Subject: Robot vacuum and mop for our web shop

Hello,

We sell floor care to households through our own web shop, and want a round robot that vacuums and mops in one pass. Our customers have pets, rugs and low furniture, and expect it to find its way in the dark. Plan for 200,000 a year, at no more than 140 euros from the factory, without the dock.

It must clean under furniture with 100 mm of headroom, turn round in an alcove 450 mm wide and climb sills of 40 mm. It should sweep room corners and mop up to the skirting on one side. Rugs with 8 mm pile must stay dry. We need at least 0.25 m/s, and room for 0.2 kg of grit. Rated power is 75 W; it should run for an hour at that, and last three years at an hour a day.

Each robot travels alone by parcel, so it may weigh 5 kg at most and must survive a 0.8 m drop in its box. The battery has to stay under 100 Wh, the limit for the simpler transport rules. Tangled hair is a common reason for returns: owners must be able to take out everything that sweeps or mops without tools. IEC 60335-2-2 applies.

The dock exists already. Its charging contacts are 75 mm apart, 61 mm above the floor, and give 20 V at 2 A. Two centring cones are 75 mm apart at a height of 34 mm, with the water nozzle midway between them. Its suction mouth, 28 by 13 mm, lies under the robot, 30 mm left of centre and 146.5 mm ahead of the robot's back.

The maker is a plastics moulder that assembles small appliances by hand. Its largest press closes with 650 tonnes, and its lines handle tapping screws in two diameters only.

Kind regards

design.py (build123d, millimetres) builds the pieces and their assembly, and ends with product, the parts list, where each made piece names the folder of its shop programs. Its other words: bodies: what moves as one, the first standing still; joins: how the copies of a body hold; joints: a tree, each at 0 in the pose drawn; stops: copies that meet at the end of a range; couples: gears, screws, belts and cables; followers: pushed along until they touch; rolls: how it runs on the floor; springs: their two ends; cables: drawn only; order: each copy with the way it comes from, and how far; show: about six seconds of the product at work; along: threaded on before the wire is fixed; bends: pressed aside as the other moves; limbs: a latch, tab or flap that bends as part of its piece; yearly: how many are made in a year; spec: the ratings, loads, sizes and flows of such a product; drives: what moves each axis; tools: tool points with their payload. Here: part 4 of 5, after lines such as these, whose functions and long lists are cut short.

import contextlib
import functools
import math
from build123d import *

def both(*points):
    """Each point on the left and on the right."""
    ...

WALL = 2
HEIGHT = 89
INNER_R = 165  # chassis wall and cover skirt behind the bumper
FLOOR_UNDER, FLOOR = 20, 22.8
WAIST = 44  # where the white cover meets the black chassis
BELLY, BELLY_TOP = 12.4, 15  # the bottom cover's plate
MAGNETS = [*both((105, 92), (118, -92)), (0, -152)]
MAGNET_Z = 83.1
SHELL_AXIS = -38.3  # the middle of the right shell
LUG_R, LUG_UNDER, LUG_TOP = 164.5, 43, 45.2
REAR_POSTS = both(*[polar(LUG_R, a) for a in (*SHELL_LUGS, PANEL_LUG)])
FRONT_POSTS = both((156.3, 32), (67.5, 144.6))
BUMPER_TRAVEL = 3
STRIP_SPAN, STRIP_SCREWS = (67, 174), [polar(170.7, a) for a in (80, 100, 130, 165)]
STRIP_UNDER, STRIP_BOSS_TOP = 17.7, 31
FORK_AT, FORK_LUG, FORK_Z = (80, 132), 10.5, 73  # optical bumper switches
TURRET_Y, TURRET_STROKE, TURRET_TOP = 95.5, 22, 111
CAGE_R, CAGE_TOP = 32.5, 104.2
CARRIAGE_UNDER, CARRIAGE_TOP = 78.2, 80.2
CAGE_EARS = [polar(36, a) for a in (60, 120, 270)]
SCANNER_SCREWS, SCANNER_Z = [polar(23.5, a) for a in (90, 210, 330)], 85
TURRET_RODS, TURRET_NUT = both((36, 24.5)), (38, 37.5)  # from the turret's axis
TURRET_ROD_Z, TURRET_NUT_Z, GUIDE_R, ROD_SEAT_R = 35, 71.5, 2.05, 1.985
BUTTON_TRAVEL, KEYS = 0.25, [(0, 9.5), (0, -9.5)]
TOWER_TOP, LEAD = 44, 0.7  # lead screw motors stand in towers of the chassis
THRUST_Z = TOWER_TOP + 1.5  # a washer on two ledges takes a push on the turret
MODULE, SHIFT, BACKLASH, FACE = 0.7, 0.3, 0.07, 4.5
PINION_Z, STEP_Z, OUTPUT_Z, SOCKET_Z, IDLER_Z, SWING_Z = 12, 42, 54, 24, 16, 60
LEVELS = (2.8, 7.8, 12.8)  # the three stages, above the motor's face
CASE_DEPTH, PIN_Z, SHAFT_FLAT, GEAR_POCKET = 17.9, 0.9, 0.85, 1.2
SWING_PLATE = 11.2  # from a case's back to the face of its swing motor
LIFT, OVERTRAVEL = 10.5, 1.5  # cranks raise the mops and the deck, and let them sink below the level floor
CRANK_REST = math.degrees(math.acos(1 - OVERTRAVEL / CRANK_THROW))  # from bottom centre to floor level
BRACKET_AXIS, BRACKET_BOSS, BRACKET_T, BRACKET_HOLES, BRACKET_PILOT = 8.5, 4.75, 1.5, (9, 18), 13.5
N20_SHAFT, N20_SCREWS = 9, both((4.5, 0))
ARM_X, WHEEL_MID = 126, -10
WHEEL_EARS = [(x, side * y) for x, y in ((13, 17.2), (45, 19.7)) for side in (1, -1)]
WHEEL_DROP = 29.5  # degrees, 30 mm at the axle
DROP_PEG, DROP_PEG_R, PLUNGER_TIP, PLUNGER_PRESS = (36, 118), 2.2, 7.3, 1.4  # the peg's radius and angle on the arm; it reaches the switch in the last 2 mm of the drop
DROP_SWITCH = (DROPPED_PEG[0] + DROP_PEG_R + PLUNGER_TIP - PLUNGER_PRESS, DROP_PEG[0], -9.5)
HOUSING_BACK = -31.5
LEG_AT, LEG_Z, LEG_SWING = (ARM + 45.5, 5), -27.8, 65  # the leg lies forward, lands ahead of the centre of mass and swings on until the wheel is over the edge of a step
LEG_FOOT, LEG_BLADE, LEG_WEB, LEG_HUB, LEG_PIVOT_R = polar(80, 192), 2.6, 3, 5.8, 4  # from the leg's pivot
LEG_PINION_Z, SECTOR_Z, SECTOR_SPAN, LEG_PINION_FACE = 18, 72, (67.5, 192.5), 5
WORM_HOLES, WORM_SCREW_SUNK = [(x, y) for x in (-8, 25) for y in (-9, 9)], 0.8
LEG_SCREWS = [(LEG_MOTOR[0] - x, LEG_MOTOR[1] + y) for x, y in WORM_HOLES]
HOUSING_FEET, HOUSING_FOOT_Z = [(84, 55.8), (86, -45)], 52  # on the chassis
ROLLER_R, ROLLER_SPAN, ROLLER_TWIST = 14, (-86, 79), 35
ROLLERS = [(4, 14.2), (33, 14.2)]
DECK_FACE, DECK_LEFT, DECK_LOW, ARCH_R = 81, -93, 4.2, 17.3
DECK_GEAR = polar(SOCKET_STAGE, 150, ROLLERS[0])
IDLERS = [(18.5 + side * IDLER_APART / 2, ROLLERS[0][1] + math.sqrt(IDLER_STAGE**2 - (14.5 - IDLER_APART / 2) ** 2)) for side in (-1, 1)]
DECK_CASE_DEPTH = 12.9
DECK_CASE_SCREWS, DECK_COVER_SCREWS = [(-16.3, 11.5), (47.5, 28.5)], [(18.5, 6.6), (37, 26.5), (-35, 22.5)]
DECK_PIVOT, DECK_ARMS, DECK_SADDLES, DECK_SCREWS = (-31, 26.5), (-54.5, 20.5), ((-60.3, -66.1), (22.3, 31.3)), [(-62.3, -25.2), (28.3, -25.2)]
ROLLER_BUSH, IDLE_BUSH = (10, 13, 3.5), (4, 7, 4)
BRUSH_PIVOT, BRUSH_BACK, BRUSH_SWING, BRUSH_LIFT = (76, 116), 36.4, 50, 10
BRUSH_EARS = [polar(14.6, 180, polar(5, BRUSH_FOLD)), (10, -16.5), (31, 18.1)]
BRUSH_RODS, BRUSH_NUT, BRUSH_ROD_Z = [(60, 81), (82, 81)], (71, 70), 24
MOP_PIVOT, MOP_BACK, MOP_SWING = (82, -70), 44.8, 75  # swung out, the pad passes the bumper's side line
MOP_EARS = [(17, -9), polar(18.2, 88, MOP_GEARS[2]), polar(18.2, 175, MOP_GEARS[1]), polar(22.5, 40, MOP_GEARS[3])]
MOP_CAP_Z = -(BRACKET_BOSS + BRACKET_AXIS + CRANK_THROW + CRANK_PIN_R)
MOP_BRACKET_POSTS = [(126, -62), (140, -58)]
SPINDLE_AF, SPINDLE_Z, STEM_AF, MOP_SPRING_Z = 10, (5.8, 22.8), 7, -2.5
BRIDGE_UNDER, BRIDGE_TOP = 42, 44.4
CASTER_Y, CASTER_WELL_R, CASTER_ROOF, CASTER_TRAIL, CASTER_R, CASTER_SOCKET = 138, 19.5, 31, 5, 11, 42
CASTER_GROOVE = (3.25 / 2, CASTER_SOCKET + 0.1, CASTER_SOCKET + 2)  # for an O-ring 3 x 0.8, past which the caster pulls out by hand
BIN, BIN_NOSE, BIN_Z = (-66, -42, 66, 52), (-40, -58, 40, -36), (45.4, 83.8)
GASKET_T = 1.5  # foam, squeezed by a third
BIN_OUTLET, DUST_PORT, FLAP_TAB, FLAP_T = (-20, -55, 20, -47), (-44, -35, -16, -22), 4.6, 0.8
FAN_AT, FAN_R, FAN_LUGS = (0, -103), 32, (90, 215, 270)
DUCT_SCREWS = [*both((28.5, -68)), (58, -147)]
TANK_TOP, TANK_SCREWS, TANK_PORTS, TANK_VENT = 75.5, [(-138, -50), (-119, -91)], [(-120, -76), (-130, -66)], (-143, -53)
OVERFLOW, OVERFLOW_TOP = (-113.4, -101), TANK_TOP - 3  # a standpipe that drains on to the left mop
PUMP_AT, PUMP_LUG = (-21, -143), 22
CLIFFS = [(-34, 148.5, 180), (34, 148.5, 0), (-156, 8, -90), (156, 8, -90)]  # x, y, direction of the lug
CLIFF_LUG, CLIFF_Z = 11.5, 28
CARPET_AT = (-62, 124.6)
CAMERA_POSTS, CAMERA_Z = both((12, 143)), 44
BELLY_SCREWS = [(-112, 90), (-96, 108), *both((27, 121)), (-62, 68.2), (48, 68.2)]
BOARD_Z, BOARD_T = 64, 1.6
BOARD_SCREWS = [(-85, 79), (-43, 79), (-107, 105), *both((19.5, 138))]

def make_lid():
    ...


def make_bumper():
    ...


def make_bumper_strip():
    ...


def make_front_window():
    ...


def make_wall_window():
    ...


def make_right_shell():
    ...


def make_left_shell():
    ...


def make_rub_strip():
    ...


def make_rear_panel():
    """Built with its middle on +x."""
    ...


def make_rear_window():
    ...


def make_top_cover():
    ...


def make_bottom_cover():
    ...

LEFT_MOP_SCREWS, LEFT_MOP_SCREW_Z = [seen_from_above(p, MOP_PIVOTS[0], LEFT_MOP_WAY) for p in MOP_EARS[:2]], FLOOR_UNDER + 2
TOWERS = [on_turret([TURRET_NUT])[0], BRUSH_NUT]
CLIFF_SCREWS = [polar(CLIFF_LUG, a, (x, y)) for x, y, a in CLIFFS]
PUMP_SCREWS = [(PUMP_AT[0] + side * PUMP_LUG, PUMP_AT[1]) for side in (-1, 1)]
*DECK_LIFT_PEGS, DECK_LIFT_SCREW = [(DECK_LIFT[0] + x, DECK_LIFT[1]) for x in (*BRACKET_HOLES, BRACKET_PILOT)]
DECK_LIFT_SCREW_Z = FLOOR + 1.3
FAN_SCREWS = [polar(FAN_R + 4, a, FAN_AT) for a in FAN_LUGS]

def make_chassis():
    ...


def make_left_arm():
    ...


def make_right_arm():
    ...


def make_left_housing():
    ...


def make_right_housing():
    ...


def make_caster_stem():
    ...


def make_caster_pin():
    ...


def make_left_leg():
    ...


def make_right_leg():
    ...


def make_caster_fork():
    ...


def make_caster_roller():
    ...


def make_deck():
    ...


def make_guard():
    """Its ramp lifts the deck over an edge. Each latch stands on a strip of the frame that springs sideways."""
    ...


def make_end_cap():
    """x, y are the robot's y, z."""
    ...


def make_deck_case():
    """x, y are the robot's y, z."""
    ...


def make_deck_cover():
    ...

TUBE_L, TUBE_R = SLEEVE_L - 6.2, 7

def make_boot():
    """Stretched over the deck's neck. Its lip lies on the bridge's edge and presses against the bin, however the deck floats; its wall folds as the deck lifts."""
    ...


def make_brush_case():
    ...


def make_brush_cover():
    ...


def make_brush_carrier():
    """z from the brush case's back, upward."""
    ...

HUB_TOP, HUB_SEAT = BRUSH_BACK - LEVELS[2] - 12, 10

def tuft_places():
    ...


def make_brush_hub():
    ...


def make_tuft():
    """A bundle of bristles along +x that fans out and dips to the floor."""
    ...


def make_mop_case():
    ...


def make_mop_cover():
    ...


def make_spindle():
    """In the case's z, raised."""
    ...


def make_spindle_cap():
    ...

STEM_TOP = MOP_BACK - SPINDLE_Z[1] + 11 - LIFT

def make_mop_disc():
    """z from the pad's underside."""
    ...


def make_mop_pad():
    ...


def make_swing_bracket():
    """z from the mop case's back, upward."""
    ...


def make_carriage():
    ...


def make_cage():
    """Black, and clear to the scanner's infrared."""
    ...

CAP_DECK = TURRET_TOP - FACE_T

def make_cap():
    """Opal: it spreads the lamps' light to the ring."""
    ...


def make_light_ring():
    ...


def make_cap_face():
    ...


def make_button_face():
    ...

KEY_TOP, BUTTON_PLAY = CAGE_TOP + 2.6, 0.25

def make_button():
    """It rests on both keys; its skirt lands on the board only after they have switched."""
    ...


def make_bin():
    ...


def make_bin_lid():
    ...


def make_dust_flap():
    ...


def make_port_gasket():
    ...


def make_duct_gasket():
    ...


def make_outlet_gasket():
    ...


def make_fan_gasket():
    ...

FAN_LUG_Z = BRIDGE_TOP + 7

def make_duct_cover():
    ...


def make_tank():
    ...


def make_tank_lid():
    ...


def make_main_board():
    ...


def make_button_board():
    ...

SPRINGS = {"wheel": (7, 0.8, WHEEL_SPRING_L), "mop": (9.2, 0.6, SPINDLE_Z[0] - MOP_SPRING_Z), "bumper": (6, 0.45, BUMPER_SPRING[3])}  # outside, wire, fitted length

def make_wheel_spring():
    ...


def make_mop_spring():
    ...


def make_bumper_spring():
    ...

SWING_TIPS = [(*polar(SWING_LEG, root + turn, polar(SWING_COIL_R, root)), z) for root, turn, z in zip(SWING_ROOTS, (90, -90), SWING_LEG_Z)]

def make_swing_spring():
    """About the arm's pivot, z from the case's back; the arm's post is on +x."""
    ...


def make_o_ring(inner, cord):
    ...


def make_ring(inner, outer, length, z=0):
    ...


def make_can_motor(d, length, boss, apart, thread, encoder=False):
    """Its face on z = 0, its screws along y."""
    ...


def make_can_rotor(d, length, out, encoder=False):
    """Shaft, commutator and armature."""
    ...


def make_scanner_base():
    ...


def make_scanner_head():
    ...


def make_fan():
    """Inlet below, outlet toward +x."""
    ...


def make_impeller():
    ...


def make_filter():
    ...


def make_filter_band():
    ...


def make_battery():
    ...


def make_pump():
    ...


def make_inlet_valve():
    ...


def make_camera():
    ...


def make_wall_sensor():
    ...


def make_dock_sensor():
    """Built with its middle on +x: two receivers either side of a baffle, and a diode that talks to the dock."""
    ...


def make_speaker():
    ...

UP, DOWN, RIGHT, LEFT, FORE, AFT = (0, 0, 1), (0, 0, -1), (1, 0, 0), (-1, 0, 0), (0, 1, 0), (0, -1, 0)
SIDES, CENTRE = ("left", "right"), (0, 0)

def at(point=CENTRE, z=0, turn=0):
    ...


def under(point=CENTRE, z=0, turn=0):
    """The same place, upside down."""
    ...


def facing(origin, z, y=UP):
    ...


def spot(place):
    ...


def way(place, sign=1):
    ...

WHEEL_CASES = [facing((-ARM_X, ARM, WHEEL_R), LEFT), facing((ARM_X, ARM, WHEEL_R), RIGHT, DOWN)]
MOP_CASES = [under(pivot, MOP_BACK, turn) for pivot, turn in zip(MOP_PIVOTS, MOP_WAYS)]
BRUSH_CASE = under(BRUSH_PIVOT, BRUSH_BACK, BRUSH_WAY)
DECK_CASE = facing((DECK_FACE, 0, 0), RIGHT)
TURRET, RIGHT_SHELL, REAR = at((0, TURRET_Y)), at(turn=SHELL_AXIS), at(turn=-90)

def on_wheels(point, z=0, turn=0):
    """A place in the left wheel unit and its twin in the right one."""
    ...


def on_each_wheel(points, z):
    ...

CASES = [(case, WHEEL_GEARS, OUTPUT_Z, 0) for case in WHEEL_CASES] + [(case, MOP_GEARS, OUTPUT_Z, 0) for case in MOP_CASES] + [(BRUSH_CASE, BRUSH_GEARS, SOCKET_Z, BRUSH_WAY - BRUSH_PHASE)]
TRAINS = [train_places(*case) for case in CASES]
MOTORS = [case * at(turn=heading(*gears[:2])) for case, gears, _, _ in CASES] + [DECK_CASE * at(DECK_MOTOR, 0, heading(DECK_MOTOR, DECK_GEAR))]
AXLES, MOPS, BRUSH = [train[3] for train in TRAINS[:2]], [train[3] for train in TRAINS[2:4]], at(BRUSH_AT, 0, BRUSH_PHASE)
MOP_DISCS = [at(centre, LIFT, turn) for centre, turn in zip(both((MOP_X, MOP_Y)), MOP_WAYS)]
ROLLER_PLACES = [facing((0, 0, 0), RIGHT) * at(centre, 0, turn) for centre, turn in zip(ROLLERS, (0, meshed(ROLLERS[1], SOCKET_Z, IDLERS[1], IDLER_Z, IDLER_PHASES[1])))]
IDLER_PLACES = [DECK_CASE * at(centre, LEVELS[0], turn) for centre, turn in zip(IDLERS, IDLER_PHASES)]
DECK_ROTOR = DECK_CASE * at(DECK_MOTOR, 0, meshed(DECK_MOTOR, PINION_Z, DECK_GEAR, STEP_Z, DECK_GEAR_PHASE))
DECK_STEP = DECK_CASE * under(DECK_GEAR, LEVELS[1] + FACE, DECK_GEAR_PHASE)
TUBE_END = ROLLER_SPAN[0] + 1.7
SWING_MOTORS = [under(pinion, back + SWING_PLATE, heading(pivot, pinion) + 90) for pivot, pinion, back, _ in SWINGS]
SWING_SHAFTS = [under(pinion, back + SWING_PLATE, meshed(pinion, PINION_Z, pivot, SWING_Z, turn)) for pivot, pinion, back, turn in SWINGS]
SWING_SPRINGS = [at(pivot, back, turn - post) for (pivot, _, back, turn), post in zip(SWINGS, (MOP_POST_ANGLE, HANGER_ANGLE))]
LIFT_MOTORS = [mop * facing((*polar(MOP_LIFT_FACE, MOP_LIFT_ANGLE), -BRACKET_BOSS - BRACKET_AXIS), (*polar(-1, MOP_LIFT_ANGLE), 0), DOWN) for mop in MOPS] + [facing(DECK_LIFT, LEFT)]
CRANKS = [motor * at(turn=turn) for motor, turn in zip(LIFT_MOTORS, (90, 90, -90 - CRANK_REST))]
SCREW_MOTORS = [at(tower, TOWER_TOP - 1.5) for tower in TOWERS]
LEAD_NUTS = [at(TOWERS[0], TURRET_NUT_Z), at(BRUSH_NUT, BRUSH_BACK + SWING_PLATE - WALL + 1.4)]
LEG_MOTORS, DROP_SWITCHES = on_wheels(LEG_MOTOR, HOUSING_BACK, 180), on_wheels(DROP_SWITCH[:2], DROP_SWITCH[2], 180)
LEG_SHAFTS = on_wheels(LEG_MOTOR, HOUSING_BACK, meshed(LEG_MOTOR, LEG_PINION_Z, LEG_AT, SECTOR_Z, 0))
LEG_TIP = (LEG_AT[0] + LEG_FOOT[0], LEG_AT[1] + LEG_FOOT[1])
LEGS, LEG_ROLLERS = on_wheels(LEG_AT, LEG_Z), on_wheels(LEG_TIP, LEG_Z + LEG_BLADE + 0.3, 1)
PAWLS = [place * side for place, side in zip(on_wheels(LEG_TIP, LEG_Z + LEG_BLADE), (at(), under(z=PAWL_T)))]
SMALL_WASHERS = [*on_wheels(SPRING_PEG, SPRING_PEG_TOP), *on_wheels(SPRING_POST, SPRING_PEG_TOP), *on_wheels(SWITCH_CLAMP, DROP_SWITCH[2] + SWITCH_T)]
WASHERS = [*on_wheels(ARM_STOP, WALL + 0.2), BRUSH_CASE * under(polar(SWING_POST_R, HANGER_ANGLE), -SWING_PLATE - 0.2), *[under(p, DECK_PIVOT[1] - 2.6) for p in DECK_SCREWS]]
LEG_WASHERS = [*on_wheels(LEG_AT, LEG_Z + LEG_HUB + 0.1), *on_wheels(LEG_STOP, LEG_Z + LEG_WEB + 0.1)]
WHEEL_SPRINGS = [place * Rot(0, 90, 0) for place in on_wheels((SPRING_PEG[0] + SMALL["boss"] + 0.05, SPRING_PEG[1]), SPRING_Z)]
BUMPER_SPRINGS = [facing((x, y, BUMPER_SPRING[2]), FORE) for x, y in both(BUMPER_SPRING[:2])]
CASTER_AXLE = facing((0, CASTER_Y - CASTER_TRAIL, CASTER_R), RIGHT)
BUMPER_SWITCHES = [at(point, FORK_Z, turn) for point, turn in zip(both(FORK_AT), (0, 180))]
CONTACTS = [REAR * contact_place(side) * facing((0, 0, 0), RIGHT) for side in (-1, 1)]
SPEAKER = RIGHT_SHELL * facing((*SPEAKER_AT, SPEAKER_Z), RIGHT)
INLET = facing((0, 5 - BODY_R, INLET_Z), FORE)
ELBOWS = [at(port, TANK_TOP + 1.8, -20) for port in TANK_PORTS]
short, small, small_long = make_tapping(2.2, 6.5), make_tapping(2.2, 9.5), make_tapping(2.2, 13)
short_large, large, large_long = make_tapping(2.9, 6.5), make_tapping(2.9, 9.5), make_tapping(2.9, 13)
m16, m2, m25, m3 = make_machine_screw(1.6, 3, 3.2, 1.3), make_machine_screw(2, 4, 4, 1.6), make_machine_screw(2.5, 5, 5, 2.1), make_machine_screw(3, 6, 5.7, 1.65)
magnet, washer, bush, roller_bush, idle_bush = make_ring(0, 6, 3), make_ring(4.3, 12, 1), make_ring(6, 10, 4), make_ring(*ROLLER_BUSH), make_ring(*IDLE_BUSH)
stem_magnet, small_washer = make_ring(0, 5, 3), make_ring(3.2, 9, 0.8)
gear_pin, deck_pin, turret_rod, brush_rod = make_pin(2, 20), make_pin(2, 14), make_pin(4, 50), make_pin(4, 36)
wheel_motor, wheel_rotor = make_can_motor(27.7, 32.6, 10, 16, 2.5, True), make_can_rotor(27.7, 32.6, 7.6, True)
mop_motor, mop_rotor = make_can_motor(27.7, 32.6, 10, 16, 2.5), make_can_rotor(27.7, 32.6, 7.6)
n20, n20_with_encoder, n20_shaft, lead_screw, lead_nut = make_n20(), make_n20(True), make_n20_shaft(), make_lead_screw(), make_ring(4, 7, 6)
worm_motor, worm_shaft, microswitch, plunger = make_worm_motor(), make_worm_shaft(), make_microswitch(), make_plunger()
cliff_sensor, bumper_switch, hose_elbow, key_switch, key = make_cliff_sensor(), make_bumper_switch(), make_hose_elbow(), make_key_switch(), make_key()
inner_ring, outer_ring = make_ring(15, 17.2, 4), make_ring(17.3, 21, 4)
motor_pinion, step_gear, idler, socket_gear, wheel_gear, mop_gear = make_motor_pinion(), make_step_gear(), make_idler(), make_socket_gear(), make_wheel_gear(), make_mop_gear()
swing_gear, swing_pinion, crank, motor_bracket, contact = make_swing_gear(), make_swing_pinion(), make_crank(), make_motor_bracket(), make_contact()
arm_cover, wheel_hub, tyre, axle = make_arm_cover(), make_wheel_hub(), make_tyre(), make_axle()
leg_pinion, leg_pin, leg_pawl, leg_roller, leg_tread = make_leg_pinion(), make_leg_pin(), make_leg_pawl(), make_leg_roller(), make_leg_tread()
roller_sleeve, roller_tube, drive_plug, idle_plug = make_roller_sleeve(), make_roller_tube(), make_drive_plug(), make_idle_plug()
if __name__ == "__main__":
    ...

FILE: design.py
    mop_case, mop_cover, spindle, spindle_cap, mop_disc, mop_pad = make_mop_case(), make_mop_cover(), make_spindle(), make_spindle_cap(), make_mop_disc(), make_mop_pad()
    wheel_spring, mop_spring, bumper_spring, swing_spring, tuft = make_wheel_spring(), make_mop_spring(), make_bumper_spring(), make_swing_spring(), make_tuft()

    assembly = Compound(children=[
        at() * make_chassis(),  # Chassis-1
        at() * make_top_cover(),  # Top cover-1
        at() * make_bottom_cover(),  # Bottom cover-1
        at() * make_lid(),  # Lid-1
        *[at(p, MAGNET_Z) * magnet for p in MAGNETS],  # Lid magnet
        *[at(p, MAGNET_Z - 3) * magnet for p in MAGNETS],  # Cover magnet
        *[at(p, LUG_TOP + WALL) * large_long for p in REAR_POSTS],  # Rear cover screw
        *[at(p, LUG_TOP + WALL) * large for p in FRONT_POSTS],  # Front cover screw
        *[under(p, BELLY) * large for p in BELLY_SCREWS],  # Bottom screw
        RIGHT_SHELL * make_right_shell(),  # Right shell-1
        at(turn=180 - SHELL_AXIS) * make_left_shell(),  # Left shell-1
        RIGHT_SHELL * make_rub_strip(),  # Rub strip-1
        SPEAKER * make_speaker(),  # Speaker-1
        REAR * make_rear_panel(),  # Rear panel-1
        REAR * make_rear_window(),  # Rear window-1
        *[place * contact for place in CONTACTS],  # Charging contact
        REAR * make_dock_sensor(),  # Dock sensor-1
        INLET * make_inlet_valve(),  # Inlet valve-1
        at() * make_bumper(),  # Bumper-1
        at() * make_bumper_strip(),  # Bumper strip-1
        *[under(p, STRIP_UNDER) * small for p in STRIP_SCREWS],  # Strip screw
        at() * make_front_window(),  # Front window-1
        at() * make_wall_window(),  # Wall window-1
        at() * make_wall_sensor(),  # Wall sensor-1
        *[place * bumper_spring for place in BUMPER_SPRINGS],  # Bumper spring
        *[place * bumper_switch for place in BUMPER_SWITCHES],  # Bumper switch
        *[place * under((FORK_LUG, 0)) * short for place in BUMPER_SWITCHES],  # Switch screw
        *[place * wheel_motor for place in MOTORS[:2]],  # Wheel motor
        *[place * mop_motor for place in MOTORS[2:4]],  # Mop motor
        MOTORS[4] * make_can_motor(24.4, 18.3, 6, 17, 2),  # Brush motor-1
        MOTORS[5] * make_can_motor(27.7, 37.8, 10, 16, 2.5),  # Roller motor-1
        *[train[0] * wheel_rotor for train in TRAINS[:2]],  # Wheel rotor
        *[train[0] * mop_rotor for train in TRAINS[2:4]],  # Mop rotor
        TRAINS[4][0] * make_can_rotor(24.4, 18.3, 7.6),  # Brush rotor-1
        DECK_ROTOR * make_can_rotor(27.7, 37.8, 12.5),  # Roller rotor-1
        *[place * at((0, y), WALL) * m25 for place in (*MOTORS[:4], MOTORS[5]) for y in (-8, 8)],  # Motor screw
        *[MOTORS[4] * at((0, y), WALL) * m2 for y in (-8.5, 8.5)],  # Brush motor screw
        *[place * motor_pinion for place in (*[train[0] * at(z=LEVELS[0] - 0.4) for train in TRAINS], DECK_ROTOR * at(z=LEVELS[1] - 0.5))],  # Motor pinion
        *[place * step_gear for place in (*[train[k + 1] * at(z=LEVELS[k]) for train in TRAINS for k in (0, 1)], DECK_STEP)],  # Step gear
        *[train[k] * at(z=PIN_Z) * gear_pin for train in TRAINS for k in (1, 2)],  # Gear pin
        *[place * socket_gear for place in (*[roller * under(z=DECK_FACE + LEVELS[0] + FACE) for roller in ROLLER_PLACES], TRAINS[4][3] * at(z=LEVELS[2]))],  # Socket gear
        *[place * at(z=-FACE) * swing_gear for place in (MOP_CASES[1], BRUSH_CASE)],  # Swing gear
        *[place * swing_spring for place in SWING_SPRINGS],  # Swing spring
        *[place * n20 for place in SWING_MOTORS],  # Swing motor
        *[place * n20_shaft for place in SWING_SHAFTS],  # Swing shaft
        *[place * swing_pinion for place in SWING_SHAFTS],  # Swing pinion
        *[place * n20 for place in LIFT_MOTORS],  # Lift motor
        *[place * n20_shaft for place in CRANKS],  # Lift shaft
        *[place * crank for place in CRANKS],  # Crank
        *[place * motor_bracket for place in LIFT_MOTORS],  # Motor bracket
        *[place * facing((0, BRACKET_T - BRACKET_AXIS, -z), FORE) * short for place in LIFT_MOTORS[:2] for z in BRACKET_HOLES],  # Bracket screw
        under(DECK_LIFT_SCREW, DECK_LIFT_SCREW_Z) * short,  # Deck lift screw-1
        *[place * n20_with_encoder for place in SCREW_MOTORS],  # Screw motor
        *[place * lead_screw for place in SCREW_MOTORS],  # Lead screw
        *[place * lead_nut for place in LEAD_NUTS],  # Lead nut
        at(TOWERS[0], THRUST_Z) * washer,  # Thrust washer-1
        at(TOWERS[0], THRUST_Z + 1) * make_ring(4.04, 7, 2.2),  # Thrust collar-1
        *[place * at(p, 1.5) * m16 for place in SWING_MOTORS + LIFT_MOTORS + SCREW_MOTORS for p in N20_SCREWS],  # Micro screw
        *[place * washer for place in WASHERS],  # Keeper washer
        *[place * at(z=1) * large for place in WASHERS],  # Keeper screw
        WHEEL_CASES[0] * make_left_housing(),  # Left housing-1
        WHEEL_CASES[1] * make_right_housing(),  # Right housing-1
        *[at(p, HOUSING_FOOT_Z + 2.6) * large for p in both(*HOUSING_FEET)],  # Housing screw
        WHEEL_CASES[0] * make_left_arm(),  # Left arm-1
        WHEEL_CASES[1] * make_right_arm(),  # Right arm-1
        *[case * arm_cover for case in WHEEL_CASES],  # Arm cover
        *[place * short for place in on_each_wheel(WHEEL_EARS, CASE_DEPTH + WALL)],  # Arm screw
        *[place * at(z=z) * bush for place in AXLES for z in (0, CASE_DEPTH)],  # Axle bush
        *[place * axle for place in AXLES],  # Axle
        *[place * at(z=LEVELS[2]) * wheel_gear for place in AXLES],  # Wheel gear
        *[place * at(z=WHEEL_MID) * wheel_hub for place in AXLES],  # Wheel hub
        *[place * at(z=WHEEL_MID) * tyre for place in AXLES],  # Tyre
        *[place * wheel_spring for place in WHEEL_SPRINGS],  # Wheel spring
        *[place * small_washer for place in SMALL_WASHERS],  # Small washer
        *[place * at(z=0.8) * short for place in SMALL_WASHERS],  # Washer screw
        *[place * microswitch for place in DROP_SWITCHES],  # Drop switch
        *[place * plunger for place in DROP_SWITCHES],  # Drop plunger
        *[place * worm_motor for place in LEG_MOTORS],  # Leg motor
        *[place * worm_shaft for place in LEG_SHAFTS],  # Leg shaft
        *[place * at(z=2.6) * leg_pinion for place in LEG_SHAFTS],  # Leg pinion
        *[place * m3 for place in on_each_wheel(LEG_SCREWS, HOUSING_BACK + WALL - WORM_SCREW_SUNK)],  # Leg motor screw
        LEGS[0] * make_left_leg(),  # Left leg-1
        LEGS[1] * make_right_leg(),  # Right leg-1
        *[place * washer for place in LEG_WASHERS],  # Leg washer
        *[place * at(z=1) * short_large for place in LEG_WASHERS],  # Leg screw
        *[place * leg_pin for place in on_wheels(LEG_TIP, LEG_Z)],  # Leg pin
        *[place * leg_pawl for place in PAWLS],  # Leg pawl
        *[place * leg_roller for place in LEG_ROLLERS],  # Leg roller
        *[place * leg_tread for place in LEG_ROLLERS],  # Leg tread
        at((0, CASTER_Y)) * make_caster_fork(),  # Caster fork-1
        at((0, CASTER_Y)) * make_caster_stem(),  # Caster stem-1
        at((0, CASTER_Y), CASTER_GROOVE[1] + 0.45) * make_o_ring(3, 0.8),  # Caster ring-1
        CASTER_AXLE * make_caster_pin(),  # Caster pin-1
        CASTER_AXLE * make_caster_roller(),  # Caster roller-1
        at() * make_deck(),  # Deck-1
        at() * make_guard(),  # Guard-1
        at() * make_boot(),  # Boot-1
        facing((DECK_LEFT + WALL + 0.3, 0, 0), RIGHT) * make_end_cap(),  # End cap-1
        *[facing((DECK_LEFT + WALL + 0.6, 0, 0), RIGHT) * at(p) * idle_bush for p in ROLLERS],  # Idle bush
        DECK_CASE * make_deck_case(),  # Deck case-1
        *[DECK_CASE * at(p, LEVELS[0] - 0.15 - ROLLER_BUSH[2]) * roller_bush for p in ROLLERS],  # Roller bush
        DECK_CASE * make_deck_cover(),  # Deck cover-1
        *[DECK_CASE * at(p, WALL) * short for p in DECK_CASE_SCREWS],  # Deck case screw
        *[DECK_CASE * at(p, DECK_CASE_DEPTH + 1.6) * short for p in DECK_COVER_SCREWS],  # Deck cover screw
        *[DECK_CASE * at(p, PIN_Z) * deck_pin for p in (DECK_GEAR, *IDLERS)],  # Deck pin
        *[place * idler for place in IDLER_PLACES],  # Idler
        *[place * at(z=sum(ROLLER_SPAN) / 2) * roller_sleeve for place in ROLLER_PLACES],  # Roller sleeve
        *[place * at(z=TUBE_END) * roller_tube for place in ROLLER_PLACES],  # Roller tube
        *[place * at(z=TUBE_END + TUBE_L) * drive_plug for place in ROLLER_PLACES],  # Drive plug
        *[place * under(z=TUBE_END) * idle_plug for place in ROLLER_PLACES],  # Idle plug
        at(z=BRUSH_BACK) * make_brush_carrier(),  # Brush carrier-1
        *[at(p, BRUSH_ROD_Z) * brush_rod for p in BRUSH_RODS],  # Brush rod
        BRUSH_CASE * make_brush_case(),  # Brush case-1
        BRUSH_CASE * make_brush_cover(),  # Brush cover-1
        *[BRUSH_CASE * at(p, CASE_DEPTH + WALL) * short for p in BRUSH_EARS],  # Brush case screw
        BRUSH * make_brush_hub(),  # Brush hub-1
        *[BRUSH * place * tuft for place in tuft_places()],  # Tuft
        BRUSH * under(z=HUB_SEAT) * small_long,  # Brush screw-1
        *[case * mop_case for case in MOP_CASES],  # Mop case
        *[case * mop_cover for case in MOP_CASES],  # Mop cover
        *[case * at(p, CASE_DEPTH + WALL) * short for case, ears in zip(MOP_CASES, (MOP_EARS[2:], MOP_EARS)) for p in ears],  # Mop case screw
        *[under(p, LEFT_MOP_SCREW_Z) * small for p in LEFT_MOP_SCREWS],  # Left mop screw
        at(z=MOP_BACK) * make_swing_bracket(),  # Swing bracket-1
        *[at(p, MOP_BACK + SWING_PLATE) * large for p in MOP_BRACKET_POSTS],  # Swing bracket screw
        *[place * mop_gear for place in MOPS],  # Mop gear
        *[place * at(z=CASE_DEPTH + 0.3) * inner_ring for place in MOPS],  # Bearing inner ring
        *[place * at(z=CASE_DEPTH + 0.3) * outer_ring for place in MOPS],  # Bearing outer ring
        *[place * spindle for place in MOPS],  # Spindle
        *[place * at(z=MOP_SPRING_Z) * mop_spring for place in MOPS],  # Mop spring
        *[place * under(z=MOP_CAP_Z) * spindle_cap for place in MOPS],  # Spindle cap
        *[place * under(z=MOP_CAP_Z - 2.2) * large for place in MOPS],  # Spindle screw
        *[place * at(z=SPINDLE_Z[1] - 14) * magnet for place in MOPS],  # Spindle magnet
        *[place * mop_disc for place in MOP_DISCS],  # Mop disc
        *[place * at(z=STEM_TOP - 3) * stem_magnet for place in MOP_DISCS],  # Stem magnet
        *[place * mop_pad for place in MOP_DISCS],  # Mop pad
        *[TURRET * at(p, TURRET_ROD_Z) * turret_rod for p in TURRET_RODS],  # Turret rod
        TURRET * make_carriage(),  # Carriage-1
        TURRET * make_scanner_base(),  # Scanner base-1
        TURRET * make_scanner_head(),  # Scanner head-1
        *[TURRET * at(p, SCANNER_Z + 1.5) * short for p in SCANNER_SCREWS],  # Scanner screw
        TURRET * make_cage(),  # Cage-1
        *[TURRET * at(p, CARRIAGE_TOP + 1.6) * short for p in CAGE_EARS],  # Cage screw
        TURRET * at(z=CAGE_TOP) * make_button_board(),  # Button board-1
        *[TURRET * at(p, CAGE_TOP + 1) * key_switch for p in KEYS],  # Key switch
        *[TURRET * at(p, CAGE_TOP + 1) * key for p in KEYS],  # Key
        TURRET * make_button(),  # Button-1
        TURRET * at(z=CAP_DECK) * make_button_face(),  # Button face-1
        TURRET * make_cap(),  # Cap-1
        TURRET * at(z=CAP_DECK) * make_cap_face(),  # Cap face-1
        TURRET * make_light_ring(),  # Light ring-1
        at() * make_bin(),  # Bin-1
        at() * make_bin_lid(),  # Bin lid-1
        at() * make_filter(),  # Filter-1
        at() * make_filter_band(),  # Filter band-1
        at(z=BIN_Z[0] - FLAP_T) * make_dust_flap(),  # Dust flap-1
        at(z=BRIDGE_TOP) * make_port_gasket(),  # Port gasket-1
        at(z=BRIDGE_TOP - 2.2 - GASKET_T) * make_duct_gasket(),  # Duct gasket-1
        at() * make_duct_cover(),  # Duct cover-1
        *[at(p, BRIDGE_TOP) * large for p in DUCT_SCREWS],  # Duct screw
        at(z=BRIDGE_TOP) * make_outlet_gasket(),  # Outlet gasket-1
        at(FAN_AT, BRIDGE_TOP) * make_fan_gasket(),  # Fan gasket-1
        at(FAN_AT, BIN_Z[0]) * make_fan(),  # Fan-1
        at(FAN_AT, BIN_Z[0]) * make_impeller(),  # Impeller-1
        *[at(p, FAN_LUG_Z + 2) * large for p in FAN_SCREWS],  # Fan screw
        at() * make_tank(),  # Tank-1
        at() * make_tank_lid(),  # Tank lid-1
        at(TANK_VENT, TANK_TOP + 1.8) * make_ring(0, 8, 0.3),  # Vent membrane-1
        at(OVERFLOW, FLOOR - 2) * make_ring(1.4, 4.5, 7),  # Overflow valve-1
        *[under(p, FLOOR_UNDER + 1.3) * short for p in TANK_SCREWS],  # Tank screw
        *[place * hose_elbow for place in ELBOWS],  # Hose elbow
        at(PUMP_AT) * make_pump(),  # Pump-1
        *[at(p, CLIFF_Z + 1.6) * short for p in PUMP_SCREWS],  # Pump screw
        at() * make_battery(),  # Battery-1
        at(z=BOARD_Z) * make_main_board(),  # Main board-1
        *[at(p, BOARD_Z + BOARD_T) * large for p in BOARD_SCREWS],  # Board screw
        at() * make_camera(),  # Camera-1
        *[at(p, CAMERA_Z + 2) * large for p in CAMERA_POSTS],  # Camera screw
        *[at((x, y), 0, turn) * cliff_sensor for x, y, turn in CLIFFS],  # Cliff sensor
        *[at(p, CLIFF_Z + 1.6) * short for p in CLIFF_SCREWS],  # Cliff screw
        at(CARPET_AT, BELLY_TOP) * make_ring(0, 14, 13),  # Carpet sensor-1
    ])


# ================================================================ product
def copies(name, first, last=None):
    """Copies first to last of a piece, or the first so many."""
    return [f"{name}-{k}" for k in (range(first, last + 1) if last else range(1, first + 1))]


def each(number, *names):
    """That copy of each of the pieces."""
    return [f"{name}-{number}" for name in names]


def batch(name, number, size):
    """The copies of a piece that belong to that unit, if each unit has so many."""
    return copies(name, (number - 1) * size + 1, number * size)


def made(material, finish, *names, **words):
    return {name: {"folder": name.lower().replace(" ", "_"), "material": material, "finish": finish, **words} for name in names}


def bought(what, *names, **words):
    return {name: {"bought": what, **words} for name in names}


def unit(what, finish, material, holes=(), **grams):
    """The parts of a bought unit with their masses; the first has the tapped holes (d, pitch, place, depth)."""
    parts = {name.replace("_", " "): {"bought": what, "finish": finish, "material": material, "grams": mass} for name, mass in grams.items()}
    if holes:
        next(iter(parts.values()))["threads"] = [{"male": False, "d": d, "pitch": pitch, "from": [*p, 0], "to": [*p, -depth]} for d, pitch, p, depth in holes]
    return parts


def joint(name, kind, on, place, axis, moves=None, **words):
    return {"name": name, "type": kind, "on": on, "moves": moves or name, "at": spot(place), "axis": list(axis), **words}


def mesh(follows, drive, ratio, *between):
    return {"follows": follows, "drive": drive, "ratio": ratio, "between": list(between)}


def drive(name, by, rated, peak, speed, brake=False):
    return {"joint": name, "by": by, "rated": rated, "peak": peak, "speed": speed, "brake": brake}


def put(pieces, side=UP, travel=110):
    return {"put": [pieces] if isinstance(pieces, str) else pieces, "from": list(side), "travel": travel}


def lead(pieces, *path):
    return {"put": [pieces] if isinstance(pieces, str) else pieces, "path": [list(move) for move in path]}


def group(name, first, *steps):
    return {"group": name, "steps": [{"put": [first]}, *steps]}


def times(vector, factor):
    return [round(v * factor, 3) for v in vector]


WHITE, BLACK, GREY, NATURAL, SMOKED = "#f6f6f6 plastic", "#1c1c1e plastic", "#4a4b4e plastic", "#ece8dc plastic", "#08080a plastic"
CAN_HOLES, N20_HOLES = [(2.5, 0.45, (0, y), 3.5) for y in (-8, 8)], [(1.6, 0.35, p, 2) for p in N20_SCREWS]
LEAD_SCREW_UNIT = "N20 gear motor 12 V 1000 rpm with Hall encoder, lead screw M4 x 0.7 and knurled nut"
FILTER_UNIT = "pleated filter cartridge E11 with foam edge"

PIECES = {
    **made("PC-ABS V0", WHITE, "Lid", "Bumper", "Right shell", "Left shell", "Rear panel", "Top cover"),
    **made("PC-ABS V0", BLACK, "Chassis", "Bottom cover", "Deck", "Duct cover"),
    **made("ABS", WHITE, "Button"),
    **made("PC", WHITE, "Cap"),
    **made("ABS", BLACK, "Bumper strip", "Mop disc"),
    **made("ABS", GREY, "Rub strip", "Bin lid", "Tank", "Tank lid"),
    **made("PC", SMOKED, "Front window", "Wall window", "Rear window", "Cage"),
    **made("PC", "#b9bbbe plastic", "Light ring"),
    **made("PC", "clear", "Bin"),
    **made("PA6-GF30", BLACK, "Left housing", "Right housing", "Left arm", "Right arm", "Arm cover", "Deck case", "Deck cover", "Brush case", "Brush cover", "Brush carrier", "Mop case", "Mop cover", "Swing bracket", "Carriage", "Caster fork", "Wheel hub", "Swing pinion", "Crank"),
    **made("acetal (POM)", NATURAL, "Step gear", "Idler", "Socket gear", "Wheel gear", "Mop gear", "Swing gear", "Spindle cap"),
    **made("acetal (POM)", NATURAL, "Leg pawl", flexible=True),
    **made("PA6", NATURAL, "Spindle"),
    **made("PA6", GREY, "Drive plug", "Idle plug", "Leg roller"),

    **made("acetal (POM)", GREY, "Guard", "End cap", "Caster roller", "Brush hub"),
    **made("rubber NBR", "black rubber", "Dust flap"),
    **made("TPE", "black rubber", "Tyre", "Leg tread"),
    **made("TPE", "#55575b plastic", "Roller sleeve"),
    **made("silicone", "black rubber", "Boot"),
    **made("foam", "black rubber", "Outlet gasket", "Fan gasket", "Duct gasket", "Port gasket"),
    **made("fabric", "#c4c4c6 fabric", "Mop pad"),
    **made("aluminium 5052-H32", "#b8b0a6 anodised aluminium", "Cap face", "Button face"),
    **made("aluminium 6063-T6", "aluminium", "Roller tube"),
    **made("brass C260", "nickel", "Charging contact"),
    **made("galvanised steel DX51D", "zinc steel", "Motor bracket"),
    **made("sintered steel", "steel", "Motor pinion", "Leg pinion"),
    **made("cold-heading steel C10C", "zinc steel", "Axle", "Leg pin", "Caster stem", "Caster pin"),
    **made("zinc", "zinc", "Left leg", "Right leg"),
    **made("stainless steel 304", "stainless steel", "Wheel spring", "Mop spring", "Bumper spring", "Swing spring"),
    **made("FR4", "green", "Main board", "Button board"),
    **bought("TAPPING 2.2x6.5", "Switch screw", "Bracket screw", "Deck lift screw", "Arm screw", "Deck case screw", "Deck cover screw", "Brush case screw", "Mop case screw", "Washer screw", "Scanner screw", "Cage screw", "Tank screw", "Pump screw", "Cliff screw"),
    **bought("TAPPING 2.2x9.5", "Strip screw", "Left mop screw"),
    **bought("TAPPING 2.2x13", "Brush screw"),
    **bought("TAPPING 2.9x6.5", "Leg screw"),
    **bought("TAPPING 2.9x9.5", "Front cover screw", "Bottom screw", "Keeper screw", "Housing screw", "Swing bracket screw", "Spindle screw", "Duct screw", "Fan screw", "Board screw", "Camera screw"),
    **bought("TAPPING 2.9x13", "Rear cover screw"),
    # Machine screws carry a locking patch; gear cases, their pins and the leg's sector are greased
    **bought("ISO7045 M1.6x3", "Micro screw"),
    **bought("ISO7045 M2x4", "Brush motor screw"),
    **bought("ISO7045 M2.5x5", "Motor screw"),
    **bought("ISO7380 M3x6", "Leg motor screw"),
    **bought("ISO2338 2x20", "Gear pin"),
    **bought("ISO2338 2x14", "Deck pin"),
    **bought("ISO2338 4x36", "Brush rod"),
    **bought("MAGNET 6x3", "Lid magnet", "Cover magnet", "Spindle magnet"),
    **bought("MAGNET 5x3", "Stem magnet"),
    **unit("hardened dowel pin DIN 6325 4 x 50", "steel", "bearing steel 100Cr6", Turret_rod=4.9),
    **unit("large washer ISO7093 M3, 9 x 0.8", "zinc steel", "steel", Small_washer=0.35),
    **unit("large washer ISO7093 M4, 12 x 1", "zinc steel", "steel", Keeper_washer=0.8),
    **bought("large washer ISO7093 M4, 12 x 1", "Leg washer", "Thrust washer", finish="zinc steel", material="steel", grams=0.8),
    **unit("round brass nut M4, 7 x 2.2", "brass", "brass", Thrust_collar=0.5),
    **bought("ORING 3x0.8", "Caster ring"),
    **unit("sintered bronze bush 10 x 13 x 3.5", "bronze", "sintered bronze", Roller_bush=1.3),
    **unit("sintered bronze bush 4 x 7 x 4", "bronze", "sintered bronze", Idle_bush=0.7),
    **unit("sintered bronze bush 6 x 10 x 4", "bronze", "sintered bronze", Axle_bush=1.4),
    **unit("sealed ball bearing 6702-2RS, 15 x 21 x 4", "steel", "steel", Bearing_outer_ring=2, Bearing_inner_ring=1.4),
    **unit("DC motor 365, 14.4 V 4500 rpm 7 mN m, with Hall encoder", "zinc steel", "steel", CAN_HOLES, Wheel_motor=44, Wheel_rotor=19),
    **unit("DC motor 365, 14.4 V 9000 rpm 7 mN m", "zinc steel", "steel", CAN_HOLES, Mop_motor=42, Mop_rotor=18),
    **unit("DC motor 385, 14.4 V 8400 rpm 10 mN m", "zinc steel", "steel", CAN_HOLES, Roller_motor=52, Roller_rotor=23),
    **unit("DC motor 320, 14.4 V 6900 rpm 1.5 mN m, with 2.3 mm D shaft", "zinc steel", "steel", [(2, 0.4, (0, y), 3.5) for y in (-8.5, 8.5)], Brush_motor=20, Brush_rotor=8),
    **unit("N20 gear motor 12 V 30 rpm 0.06 N m", "brass", "steel", N20_HOLES, Swing_motor=9.3, Swing_shaft=0.7),
    **unit("N20 gear motor 12 V 30 rpm 0.06 N m", "brass", "steel", N20_HOLES, Lift_motor=9.3, Lift_shaft=0.7),
    **unit(LEAD_SCREW_UNIT, "brass", "steel", N20_HOLES, Screw_motor=10.3, Lead_screw=3.4, Lead_nut=1.3),
    **unit("worm gear motor 46 x 32, 12 V 24 rpm 0.45 N m, self-locking, with Hall encoder", "zinc steel", "steel", [(3, 0.5, p, 6) for p in WORM_HOLES], Leg_motor=152, Leg_shaft=7),
    **unit("brushless fan motor 14.4 V 55 W with impeller, volute and driver", BLACK, "plastic", Fan=135, Impeller=25),
    **unit("lidar scanner on a brushless motor, 5 V 1.5 W 360 rpm", BLACK, "plastic", Scanner_base=22, Scanner_head=20),
    **unit("sealed long-stroke microswitch 13 x 6, 30 V 0.1 A", BLACK, "plastic", Drop_switch=0.6, Drop_plunger=0.05),
    **unit("tact switch 5.2 x 5.2, 32 V 50 mA", "steel", "plastic", Key_switch=0.1, Key=0.02),
    **unit("slotted optical switch 3.3 V", BLACK, "plastic", Bumper_switch=0.8),
    **unit("infrared cliff sensor 3.3 V with switched emitter and socket", SMOKED, "plastic", Cliff_sensor=2),
    **unit("infrared wall sensor 3.3 V with switched emitter and socket", SMOKED, "plastic", Wall_sensor=1.5),
    **unit("infrared docking sensor 3.3 V, two receivers and an emitter", SMOKED, "plastic", Dock_sensor=2),
    **unit("ultrasonic carpet sensor 300 kHz 3.3 V", "aluminium", "aluminium", Carpet_sensor=4),
    **unit("stereo depth camera module with its processor, lamps and line lasers 5 V 2 W", SMOKED, "plastic", Camera=22),
    **unit("speaker 20 mm 8 ohm 1 W", BLACK, "plastic", Speaker=2.5),
    **unit("lithium-ion pack 4S2P 18650, 14.4 V 6400 mAh 12 A, with protection, thermistor and socket", "#2c4f8f plastic", "plastic", Battery=410),
    **unit("peristaltic pump 5 V 1 W with two outlets, barbed", NATURAL, "plastic", Pump=24),
    **unit("barbed hose elbow for 3 mm tube", NATURAL, "plastic", Hose_elbow=0.3),
    **unit("barbed duckbill check valve for 3 mm tube", NATURAL, "plastic", Inlet_valve=0.3),
    **unit("duckbill relief valve 4.5 mm, 0.05 bar", NATURAL, "plastic", Overflow_valve=0.1),
    **unit("self-adhesive vent membrane 8 mm", WHITE, "plastic", Vent_membrane=0.02),
    **unit(FILTER_UNIT, WHITE, "paper", Filter=11),
    **unit(FILTER_UNIT, "black rubber", "foam", Filter_band=0.4),
    **bought("tuft of nylon bristles 0.2 mm", "Tuft", finish="#77787a plastic", material="nylon", grams=0.5, flexible=True),
}

# The five gear cases: name, the body that carries it, case, cover, rotor, output gear and its teeth.
GEARED = [
    ("left wheel", "left arm", "Left arm-1", "Arm cover-1", "Wheel rotor-1", "Wheel gear-1", OUTPUT_Z),
    ("right wheel", "right arm", "Right arm-1", "Arm cover-2", "Wheel rotor-2", "Wheel gear-2", OUTPUT_Z),
    ("left mop", "frame", "Mop case-1", "Mop cover-1", "Mop rotor-1", "Mop gear-1", OUTPUT_Z),
    ("right mop", "mop arm", "Mop case-2", "Mop cover-2", "Mop rotor-2", "Mop gear-2", OUTPUT_Z),
    ("brush", "brush arm", "Brush case-1", "Brush cover-1", "Brush rotor-1", "Socket gear-3", SOCKET_Z),
]


def mop_unit(n):
    return [*each(n, "Mop case", "Mop cover", "Mop motor", "Bearing outer ring", "Lift motor", "Motor bracket"), *batch("Bracket screw", n, 2), *batch("Micro screw", n + 2, 2), *batch("Motor screw", n + 2, 2), *batch("Gear pin", n + 2, 2)]


BODIES = {
    "frame": ["Chassis-1"],
    "bumper": [*each(1, "Bumper", "Bumper strip", "Front window", "Wall window", "Wall sensor"), *copies("Strip screw", 4)],
    "lid": ["Lid-1", *copies("Lid magnet", 5)],
    "bin": each(1, "Bin", "Bin lid", "Filter", "Filter band", "Dust flap"),
    "fan": ["Impeller-1"],
    "caster": each(1, "Caster fork", "Caster stem", "Caster ring", "Caster pin"),
    "caster roller": ["Caster roller-1"],
    "turret": [*each(1, "Carriage", "Lead nut", "Scanner base", "Cage", "Button board", "Cap", "Cap face", "Light ring"), *copies("Scanner screw", 3), *copies("Cage screw", 3), *copies("Key switch", 2)],
    "turret screw": ["Lead screw-1", "Thrust collar-1"],
    "lidar": ["Scanner head-1"],
    "button": ["Button-1", "Button face-1", *copies("Key", 2)],
    "deck": [*each(1, "Deck", "Guard", "Boot", "End cap", "Deck case", "Deck cover", "Roller motor"), *copies("Deck case screw", 2), *copies("Deck cover screw", 3), *copies("Deck pin", 3), *copies("Roller bush", 2), *copies("Idle bush", 2), *batch("Motor screw", 5, 2)],
    "deck crank": each(3, "Lift shaft", "Crank"),
    "roller gear": ["Step gear-11"],
    "roller rotor": ["Roller rotor-1", "Motor pinion-6"],
    "brush carrier": ["Brush carrier-1", *each(2, "Lead nut", "Swing motor"), *batch("Micro screw", 2, 2)],
    "brush screw": ["Lead screw-2"],
    "brush arm": [*each(1, "Brush case", "Brush cover", "Brush motor"), *each(3, "Keeper washer", "Keeper screw"), *copies("Brush case screw", 3), *copies("Brush motor screw", 2), *batch("Gear pin", 5, 2)],
    "brush swing gear": ["Swing gear-2"],
    "brush swing pinion": each(2, "Swing shaft", "Swing pinion"),
    "brush": ["Socket gear-3", "Brush hub-1", "Brush screw-1", *copies("Tuft", 3)],
    "mop arm": [*mop_unit(2), *copies("Mop case screw", 3, 6)],
    "mop swing gear": ["Swing gear-1"],
    "mop swing pinion": each(1, "Swing shaft", "Swing pinion"),
}
JOINTS = [
    joint("lid", "slide", "frame", at(z=HEIGHT), UP, range=[0, 60], loose=True),
    joint("bin", "slide", "frame", at(z=BIN_Z[0]), UP, range=[0, 45], loose=True, after={"lid": 60}),
    joint("bumper", "slide", "frame", at((0, INNER_R), WAIST), AFT, range=[0, BUMPER_TRAVEL]),  # it also yaws a little on its middle peg
    joint("fan", "hinge", "frame", at(FAN_AT, BIN_Z[0] + 24), UP),
    joint("caster", "hinge", "frame", at((0, CASTER_Y), CASTER_ROOF + 5), UP),
    joint("caster roller", "hinge", "caster", CASTER_AXLE, RIGHT),
    joint("turret", "slide", "frame", TURRET * at(z=CARRIAGE_TOP), UP, range=[-TURRET_STROKE, 0]),
    joint("turret screw", "hinge", "frame", SCREW_MOTORS[0], UP),
    joint("lidar", "hinge", "turret", TURRET * at(z=SCANNER_Z), UP),
    joint("button", "slide", "turret", TURRET * at(z=CAP_DECK), DOWN, range=[-BUTTON_PLAY, BUTTON_TRAVEL]),
    joint("deck", "hinge", "frame", Location((0, *DECK_PIVOT)), RIGHT, range=[-0.9, 6.4]),
    joint("deck crank", "hinge", "frame", CRANKS[2], RIGHT, range=[-CRANK_REST, 180 - CRANK_REST]),
    joint("roller gear", "hinge", "deck", DECK_STEP, RIGHT),
    joint("roller rotor", "hinge", "deck", DECK_ROTOR, RIGHT),
    joint("brush lift", "slide", "frame", LEAD_NUTS[1], UP, "brush carrier", range=[0, BRUSH_LIFT]),  # only with the arm swung in and the brush stopped
    joint("brush screw", "hinge", "frame", SCREW_MOTORS[1], UP),
    joint("brush swing", "hinge", "brush carrier", BRUSH_CASE * at(z=-8), UP, "brush arm", range=[0, BRUSH_SWING]),
    joint("brush swing gear", "hinge", "brush carrier", BRUSH_CASE * at(z=-2), UP, range=[0, BRUSH_SWING]),
    joint("brush swing pinion", "hinge", "brush carrier", SWING_SHAFTS[1], UP),
    joint("mop swing", "hinge", "frame", MOP_CASES[1] * at(z=-8), UP, "mop arm", range=[0, MOP_SWING]),  # only with the legs folded
    joint("mop swing gear", "hinge", "frame", MOP_CASES[1] * at(z=-2), UP, range=[0, MOP_SWING]),
    joint("mop swing pinion", "hinge", "frame", SWING_SHAFTS[0], UP),
]
COUPLES = [
    {**mesh("turret screw", "turret", -360 / LEAD, "Lead screw-1", "Lead nut-1"), "unit": True},
    {**mesh("brush screw", "brush lift", -360 / LEAD, "Lead screw-2", "Lead nut-2"), "unit": True},
    mesh("mop swing pinion", "mop swing gear", -SWING_Z / PINION_Z, "Swing pinion-1", "Swing gear-1"),
    mesh("brush swing pinion", "brush swing gear", -SWING_Z / PINION_Z, "Swing pinion-2", "Swing gear-2"),
    mesh("roller gear", "rear roller", -SOCKET_Z / PINION_Z, "Step gear-11", "Socket gear-1"),
    mesh("roller rotor", "roller gear", -STEP_Z / PINION_Z, "Motor pinion-6", "Step gear-11"),
    mesh("rear idler", "rear roller", -SOCKET_Z / IDLER_Z, "Idler-1", "Socket gear-1"),
    mesh("front idler", "rear idler", -1, "Idler-2", "Idler-1"),
    mesh("front roller", "front idler", -IDLER_Z / SOCKET_Z, "Socket gear-2", "Idler-2"),
]
DRIVES = [
    drive("fan", ["Fan-1", "Impeller-1"], 0.011, 0.02, 240000),
    drive("turret", ["Screw motor-1", "Lead screw-1"], 15, 40, 11, True),
    drive("lidar", ["Scanner base-1", "Scanner head-1"], 0.002, 0.004, 2160),
    drive("rear roller", ["Roller motor-1", "Roller rotor-1"], 0.055, 0.25, 7200),
    drive("deck crank", ["Lift motor-3", "Lift shaft-3"], 0.06, 0.18, 180),
    drive("brush lift", ["Screw motor-2", "Lead screw-2"], 15, 40, 11, True),
    drive("brush swing gear", ["Swing motor-2", "Swing shaft-2"], 0.27, 0.8, 36),
    drive("brush", ["Brush motor-1", "Brush rotor-1"], 0.028, 0.1, 1680),
    drive("mop swing gear", ["Swing motor-1", "Swing shaft-1"], 0.27, 0.8, 36),
]
JOINS = [
    *[[f"Lid magnet-{n}", "Lid-1", "glue"] for n in range(1, 6)],
    *[[f"Cover magnet-{n}", "Top cover-1", "glue"] for n in range(1, 6)],
    *[[*each(1, a, b), "glue"] for a, b in (
        ("Front window", "Bumper"), ("Wall window", "Bumper"), ("Wall sensor", "Wall window"), ("Rub strip", "Right shell"), ("Speaker", "Right shell"), ("Rear window", "Rear panel"), ("Dock sensor", "Rear window"), ("Inlet valve", "Rear panel"),
        ("Carpet sensor", "Chassis"), ("Outlet gasket", "Duct cover"), ("Fan gasket", "Duct cover"), ("Duct gasket", "Duct cover"), ("Port gasket", "Chassis"), ("Dust flap", "Bin"), ("Vent membrane", "Tank lid"), ("Overflow valve", "Tank"),
        ("Button board", "Cage"), ("Cap", "Cage"), ("Light ring", "Cap"), ("Cap face", "Cap"), ("Button face", "Button"))],
    *[[*each(1, a, b), "press"] for a, b in (("Caster stem", "Caster fork"), ("Caster pin", "Caster fork"), ("Boot", "Deck"))],
    *[[f"Lead nut-{n}", holder, "press"] for n, holder in ((1, "Carriage-1"), (2, "Brush carrier-1"))],  # its knurl is melted in
    ["Thrust collar-1", "Lead screw-1", "glue"],  # run down on its washer and locked with retaining compound
    ["Guard-1", "Deck-1", "snap"],
    ["Bin lid-1", "Bin-1", "snap"],
    ["Tank lid-1", "Tank-1", "weld"],  # ultrasonic
    ["Motor pinion-6", "Roller rotor-1", "glue"],  # retaining compound on the shaft's flat
    *[[f"Tuft-{n}", "Brush hub-1", "press"] for n in (1, 2, 3)],  # doubled over a wire staple
    *[[f"Crank-{n}", f"Lift shaft-{n}", "glue"] for n in (1, 2, 3)],  # the shaft's flat carries the torque
    *[[pin, half, "press"] for pin in copies("Deck pin", 3) for half in each(1, "Deck case", "Deck cover")],
]
STOPS = [
    {"joint": "bumper", "at": 0, "between": ["Bumper-1", "Top cover-1"]},
    {"joint": "bumper", "at": BUMPER_TRAVEL, "between": ["Bumper-1", "Top cover-1"]},
    *[{"joint": "mop swing", "at": end, "between": ["Mop cover-2", "Chassis-1"]} for end in (0, MOP_SWING)],
    *[{"joint": "brush swing", "at": end, "between": ["Brush case-1", "Brush carrier-1"]} for end in (0, BRUSH_SWING)],
]
FOLLOWERS = [
    {"joint": "deck", "between": ["Deck-1", "Crank-3"], "toward": -1},
    {"joint": "mop swing", "between": ["Mop case-2", "Swing gear-1"], "toward": 1},
    {"joint": "brush swing", "between": ["Brush case-1", "Swing gear-2"], "toward": 1},
]
SPRUNG = [{"copy": f"Swing spring-{n}", "from": [fixed, spot(place * Pos(*SWING_TIPS[0]))], "to": [arm, spot(place * Pos(*SWING_TIPS[1]))]}
          for n, place, fixed, arm in zip((1, 2), SWING_SPRINGS, ("frame", "brush carrier"), ("mop arm", "brush arm"))]


def spring(copy, place, kind, start, end):
    return {"copy": copy, "from": [start, spot(place)], "to": [end, spot(place * at(z=SPRINGS[kind][2]))]}


for n, ((name, carrier, case, cover, rotor, output, count), train) in enumerate(zip(GEARED, TRAINS), 1):
    axis, (first, second) = RIGHT if "wheel" in name else UP, batch("Step gear", n, 2)
    BODIES |= {f"{name} rotor": [rotor, f"Motor pinion-{n}"], f"{name} first gear": [first], f"{name} second gear": [second]}
    JOINTS += [joint(f"{name}{part}", "hinge", carrier, place * at(z=z), axis) for part, place, z in zip((" rotor", " first gear", " second gear", ""), train, (0, 7, 12, 19))]
    COUPLES += [
        mesh(f"{name} second gear", name, -count / PINION_Z, second, output),
        mesh(f"{name} first gear", f"{name} second gear", -STEP_Z / PINION_Z, first, second),
        mesh(f"{name} rotor", f"{name} first gear", -STEP_Z / PINION_Z, f"Motor pinion-{n}", first),
    ]
    JOINS += [[f"Motor pinion-{n}", rotor, "glue"], *[[pin, half, "press"] for pin in batch("Gear pin", n, 2) for half in (case, cover)]]

for k, (side, row) in enumerate(zip(SIDES, ("rear", "front"))):
    n, (arm, housing, leg) = k + 1, (f"{side.title()} {piece}-1" for piece in ("arm", "housing", "leg"))
    BODIES |= {
        f"{side} arm": [arm, *each(n, "Arm cover", "Wheel motor"), *batch("Arm screw", n, 4), *each(n, "Small washer", "Washer screw"), *batch("Axle bush", n, 2), *batch("Motor screw", n, 2), *batch("Gear pin", n, 2)],
        f"{side} wheel": each(n, "Axle", "Wheel gear", "Wheel hub", "Tyre"),
        f"{side} drop plunger": each(n, "Drop plunger"),
        f"{side} leg": [leg, *each(n, "Leg pin", "Leg pawl")],
        f"{side} leg pinion": each(n, "Leg shaft", "Leg pinion"),
        f"{side} leg roller": each(n, "Leg roller", "Leg tread"),
        f"{side} mop": each(n, "Mop gear", "Bearing inner ring"),
        f"{side} mop spindle": each(n, "Spindle", "Spindle cap", "Spindle screw", "Spindle magnet", "Mop disc", "Stem magnet", "Mop pad"),  # the disc pulls off its magnet
        f"{side} mop crank": each(n, "Lift shaft", "Crank"),
        f"{row} roller": each(n, "Roller tube", "Roller sleeve", "Drive plug", "Idle plug", "Socket gear"),
        f"{row} idler": each(n, "Idler"),
    }
    JOINTS += [
        joint(f"{side} suspension", "hinge", "frame", WHEEL_CASES[k] * at(z=-13), RIGHT, f"{side} arm", range=[0, WHEEL_DROP], lifted=True),
        joint(f"{side} drop plunger", "slide", "frame", on_wheels(DROP_SWITCH[:2])[k], AFT, range=[0, PLUNGER_PRESS]),
        joint(f"{side} leg", "hinge", "frame", LEGS[k] * at(z=LEG_HUB / 2), LEFT, range=[0, LEG_SWING], lifted=True),
        joint(f"{side} leg pinion", "hinge", "frame", LEG_SHAFTS[k], LEFT),
        joint(f"{side} leg roller", "hinge", f"{side} leg", on_wheels(LEG_TIP, LEG_Z + 5)[k], RIGHT),
        joint(f"{side} mop lift", "slide", f"{side} mop", MOPS[k] * at(z=SPINDLE_Z[0]), UP, f"{side} mop spindle", range=[-LIFT - OVERTRAVEL, 0]),
        joint(f"{side} mop crank", "hinge", GEARED[k + 2][1], CRANKS[k], way(CRANKS[k]), range=[0, 180]),
        joint(f"{row} roller", "hinge", "deck", ROLLER_PLACES[k] * at(z=DECK_FACE), RIGHT),
        joint(f"{row} idler", "hinge", "deck", IDLER_PLACES[k], RIGHT),
    ]
    COUPLES += [mesh(f"{side} leg pinion", f"{side} leg", -SECTOR_Z / LEG_PINION_Z, f"Leg pinion-{n}", leg)]
    DRIVES += [
        drive(f"{side} wheel", each(n, "Wheel motor", "Wheel rotor"), 0.3, 1, 490),
        drive(f"{side} leg", each(n, "Leg motor", "Leg shaft"), 1.5, 2.5, 36, True),
        drive(f"{side} mop", each(n, "Mop motor", "Mop rotor"), 0.3, 1, 980),
        drive(f"{side} mop crank", each(n, "Lift motor", "Lift shaft"), 0.06, 0.18, 180),
    ]
    JOINS += [[*each(n, a, b), "press"] for a, b in (("Wheel gear", "Axle"), ("Wheel hub", "Axle"), ("Bearing inner ring", "Mop gear"), ("Bearing outer ring", "Mop cover"))]
    JOINS += [[f"Roller bush-{n}", "Deck case-1", "press"], [f"Idle bush-{n}", "End cap-1", "press"]]
    JOINS += [[*each(n, a, b), "glue"] for a, b in (("Swing pinion", "Swing shaft"), ("Leg pinion", "Leg shaft"), ("Drive plug", "Roller tube"), ("Idle plug", "Roller tube"), ("Spindle magnet", "Spindle"), ("Stem magnet", "Mop disc"))]
    JOINS += [[*each(n, a, b), "overmould"] for a, b in (("Tyre", "Wheel hub"), ("Leg tread", "Leg roller"), ("Roller sleeve", "Roller tube"))]
    JOINS += [
        [f"Leg pin-{n}", leg, "press"],
        [f"Axle bush-{2 * n - 1}", arm, "press"],
        [f"Axle bush-{2 * n}", f"Arm cover-{n}", "press"],
        [f"Turret rod-{n}", "Chassis-1", "press"],
        [f"Brush rod-{n}", "Chassis-1", "press"],
        [f"Hose elbow-{n}", "Tank lid-1", "glue"],
        [f"Charging contact-{n}", "Rear window-1", "glue"],
        [f"Key switch-{n}", "Button board-1", "solder"],
        [*each(n, "Stem magnet", "Spindle magnet"), "magnet"],
        [*each(n, "Mop pad", "Mop disc"), "glue"],  # hook-and-loop tape, from which the pad peels off
    ]
    STOPS += [{"joint": f"{side} suspension", "at": end, "between": [arm, housing]} for end in (0, WHEEL_DROP)]
    STOPS += [{"joint": f"{side} leg", "at": end, "between": [leg, housing]} for end in (0, LEG_SWING)]
    FOLLOWERS += [
        {"joint": f"{side} mop lift", "between": each(n, "Spindle cap", "Crank"), "toward": -1},
        {"joint": f"{side} drop plunger", "between": [f"Drop plunger-{n}", arm], "toward": -1},
    ]
    SPRUNG += [
        spring(f"Wheel spring-{n}", WHEEL_SPRINGS[k], "wheel", f"{side} arm", "frame"),
        spring(f"Mop spring-{n}", MOPS[k] * at(z=MOP_SPRING_Z), "mop", f"{side} mop", f"{side} mop spindle"),
        spring(f"Bumper spring-{n}", BUMPER_SPRINGS[k], "bumper", "frame", "bumper"),
    ]


# ---------------------------------------------------------------- order of assembly
def train_steps(n, screws):
    """Motor, pinion, pins and step gears go into an open gear case."""
    rotor = GEARED[n - 1][4]
    open_side, (first, second) = way(CASES[n - 1][0]), batch("Step gear", n, 2)
    return [put([rotor.replace("rotor", "motor"), rotor], times(open_side, -1)), put(screws, open_side), put(f"Motor pinion-{n}", open_side), put(batch("Gear pin", n, 2), open_side), put(first, open_side), put(second, open_side)]


def lift_motor_steps(n):
    """The bracket is screwed down first; its motor slides in from behind."""
    ahead_of, behind, above = way(LIFT_MOTORS[n - 1]), way(LIFT_MOTORS[n - 1], -1), times(UP, 100)
    return [put(f"Motor bracket-{n}"), put(batch("Bracket screw", n, 2)), lead(each(n, "Lift motor", "Lift shaft"), times(behind, 10), above),
            lead(batch("Micro screw", n + 2, 2), times(ahead_of, 4), above), lead(f"Crank-{n}", times(ahead_of, 6.2), above)]
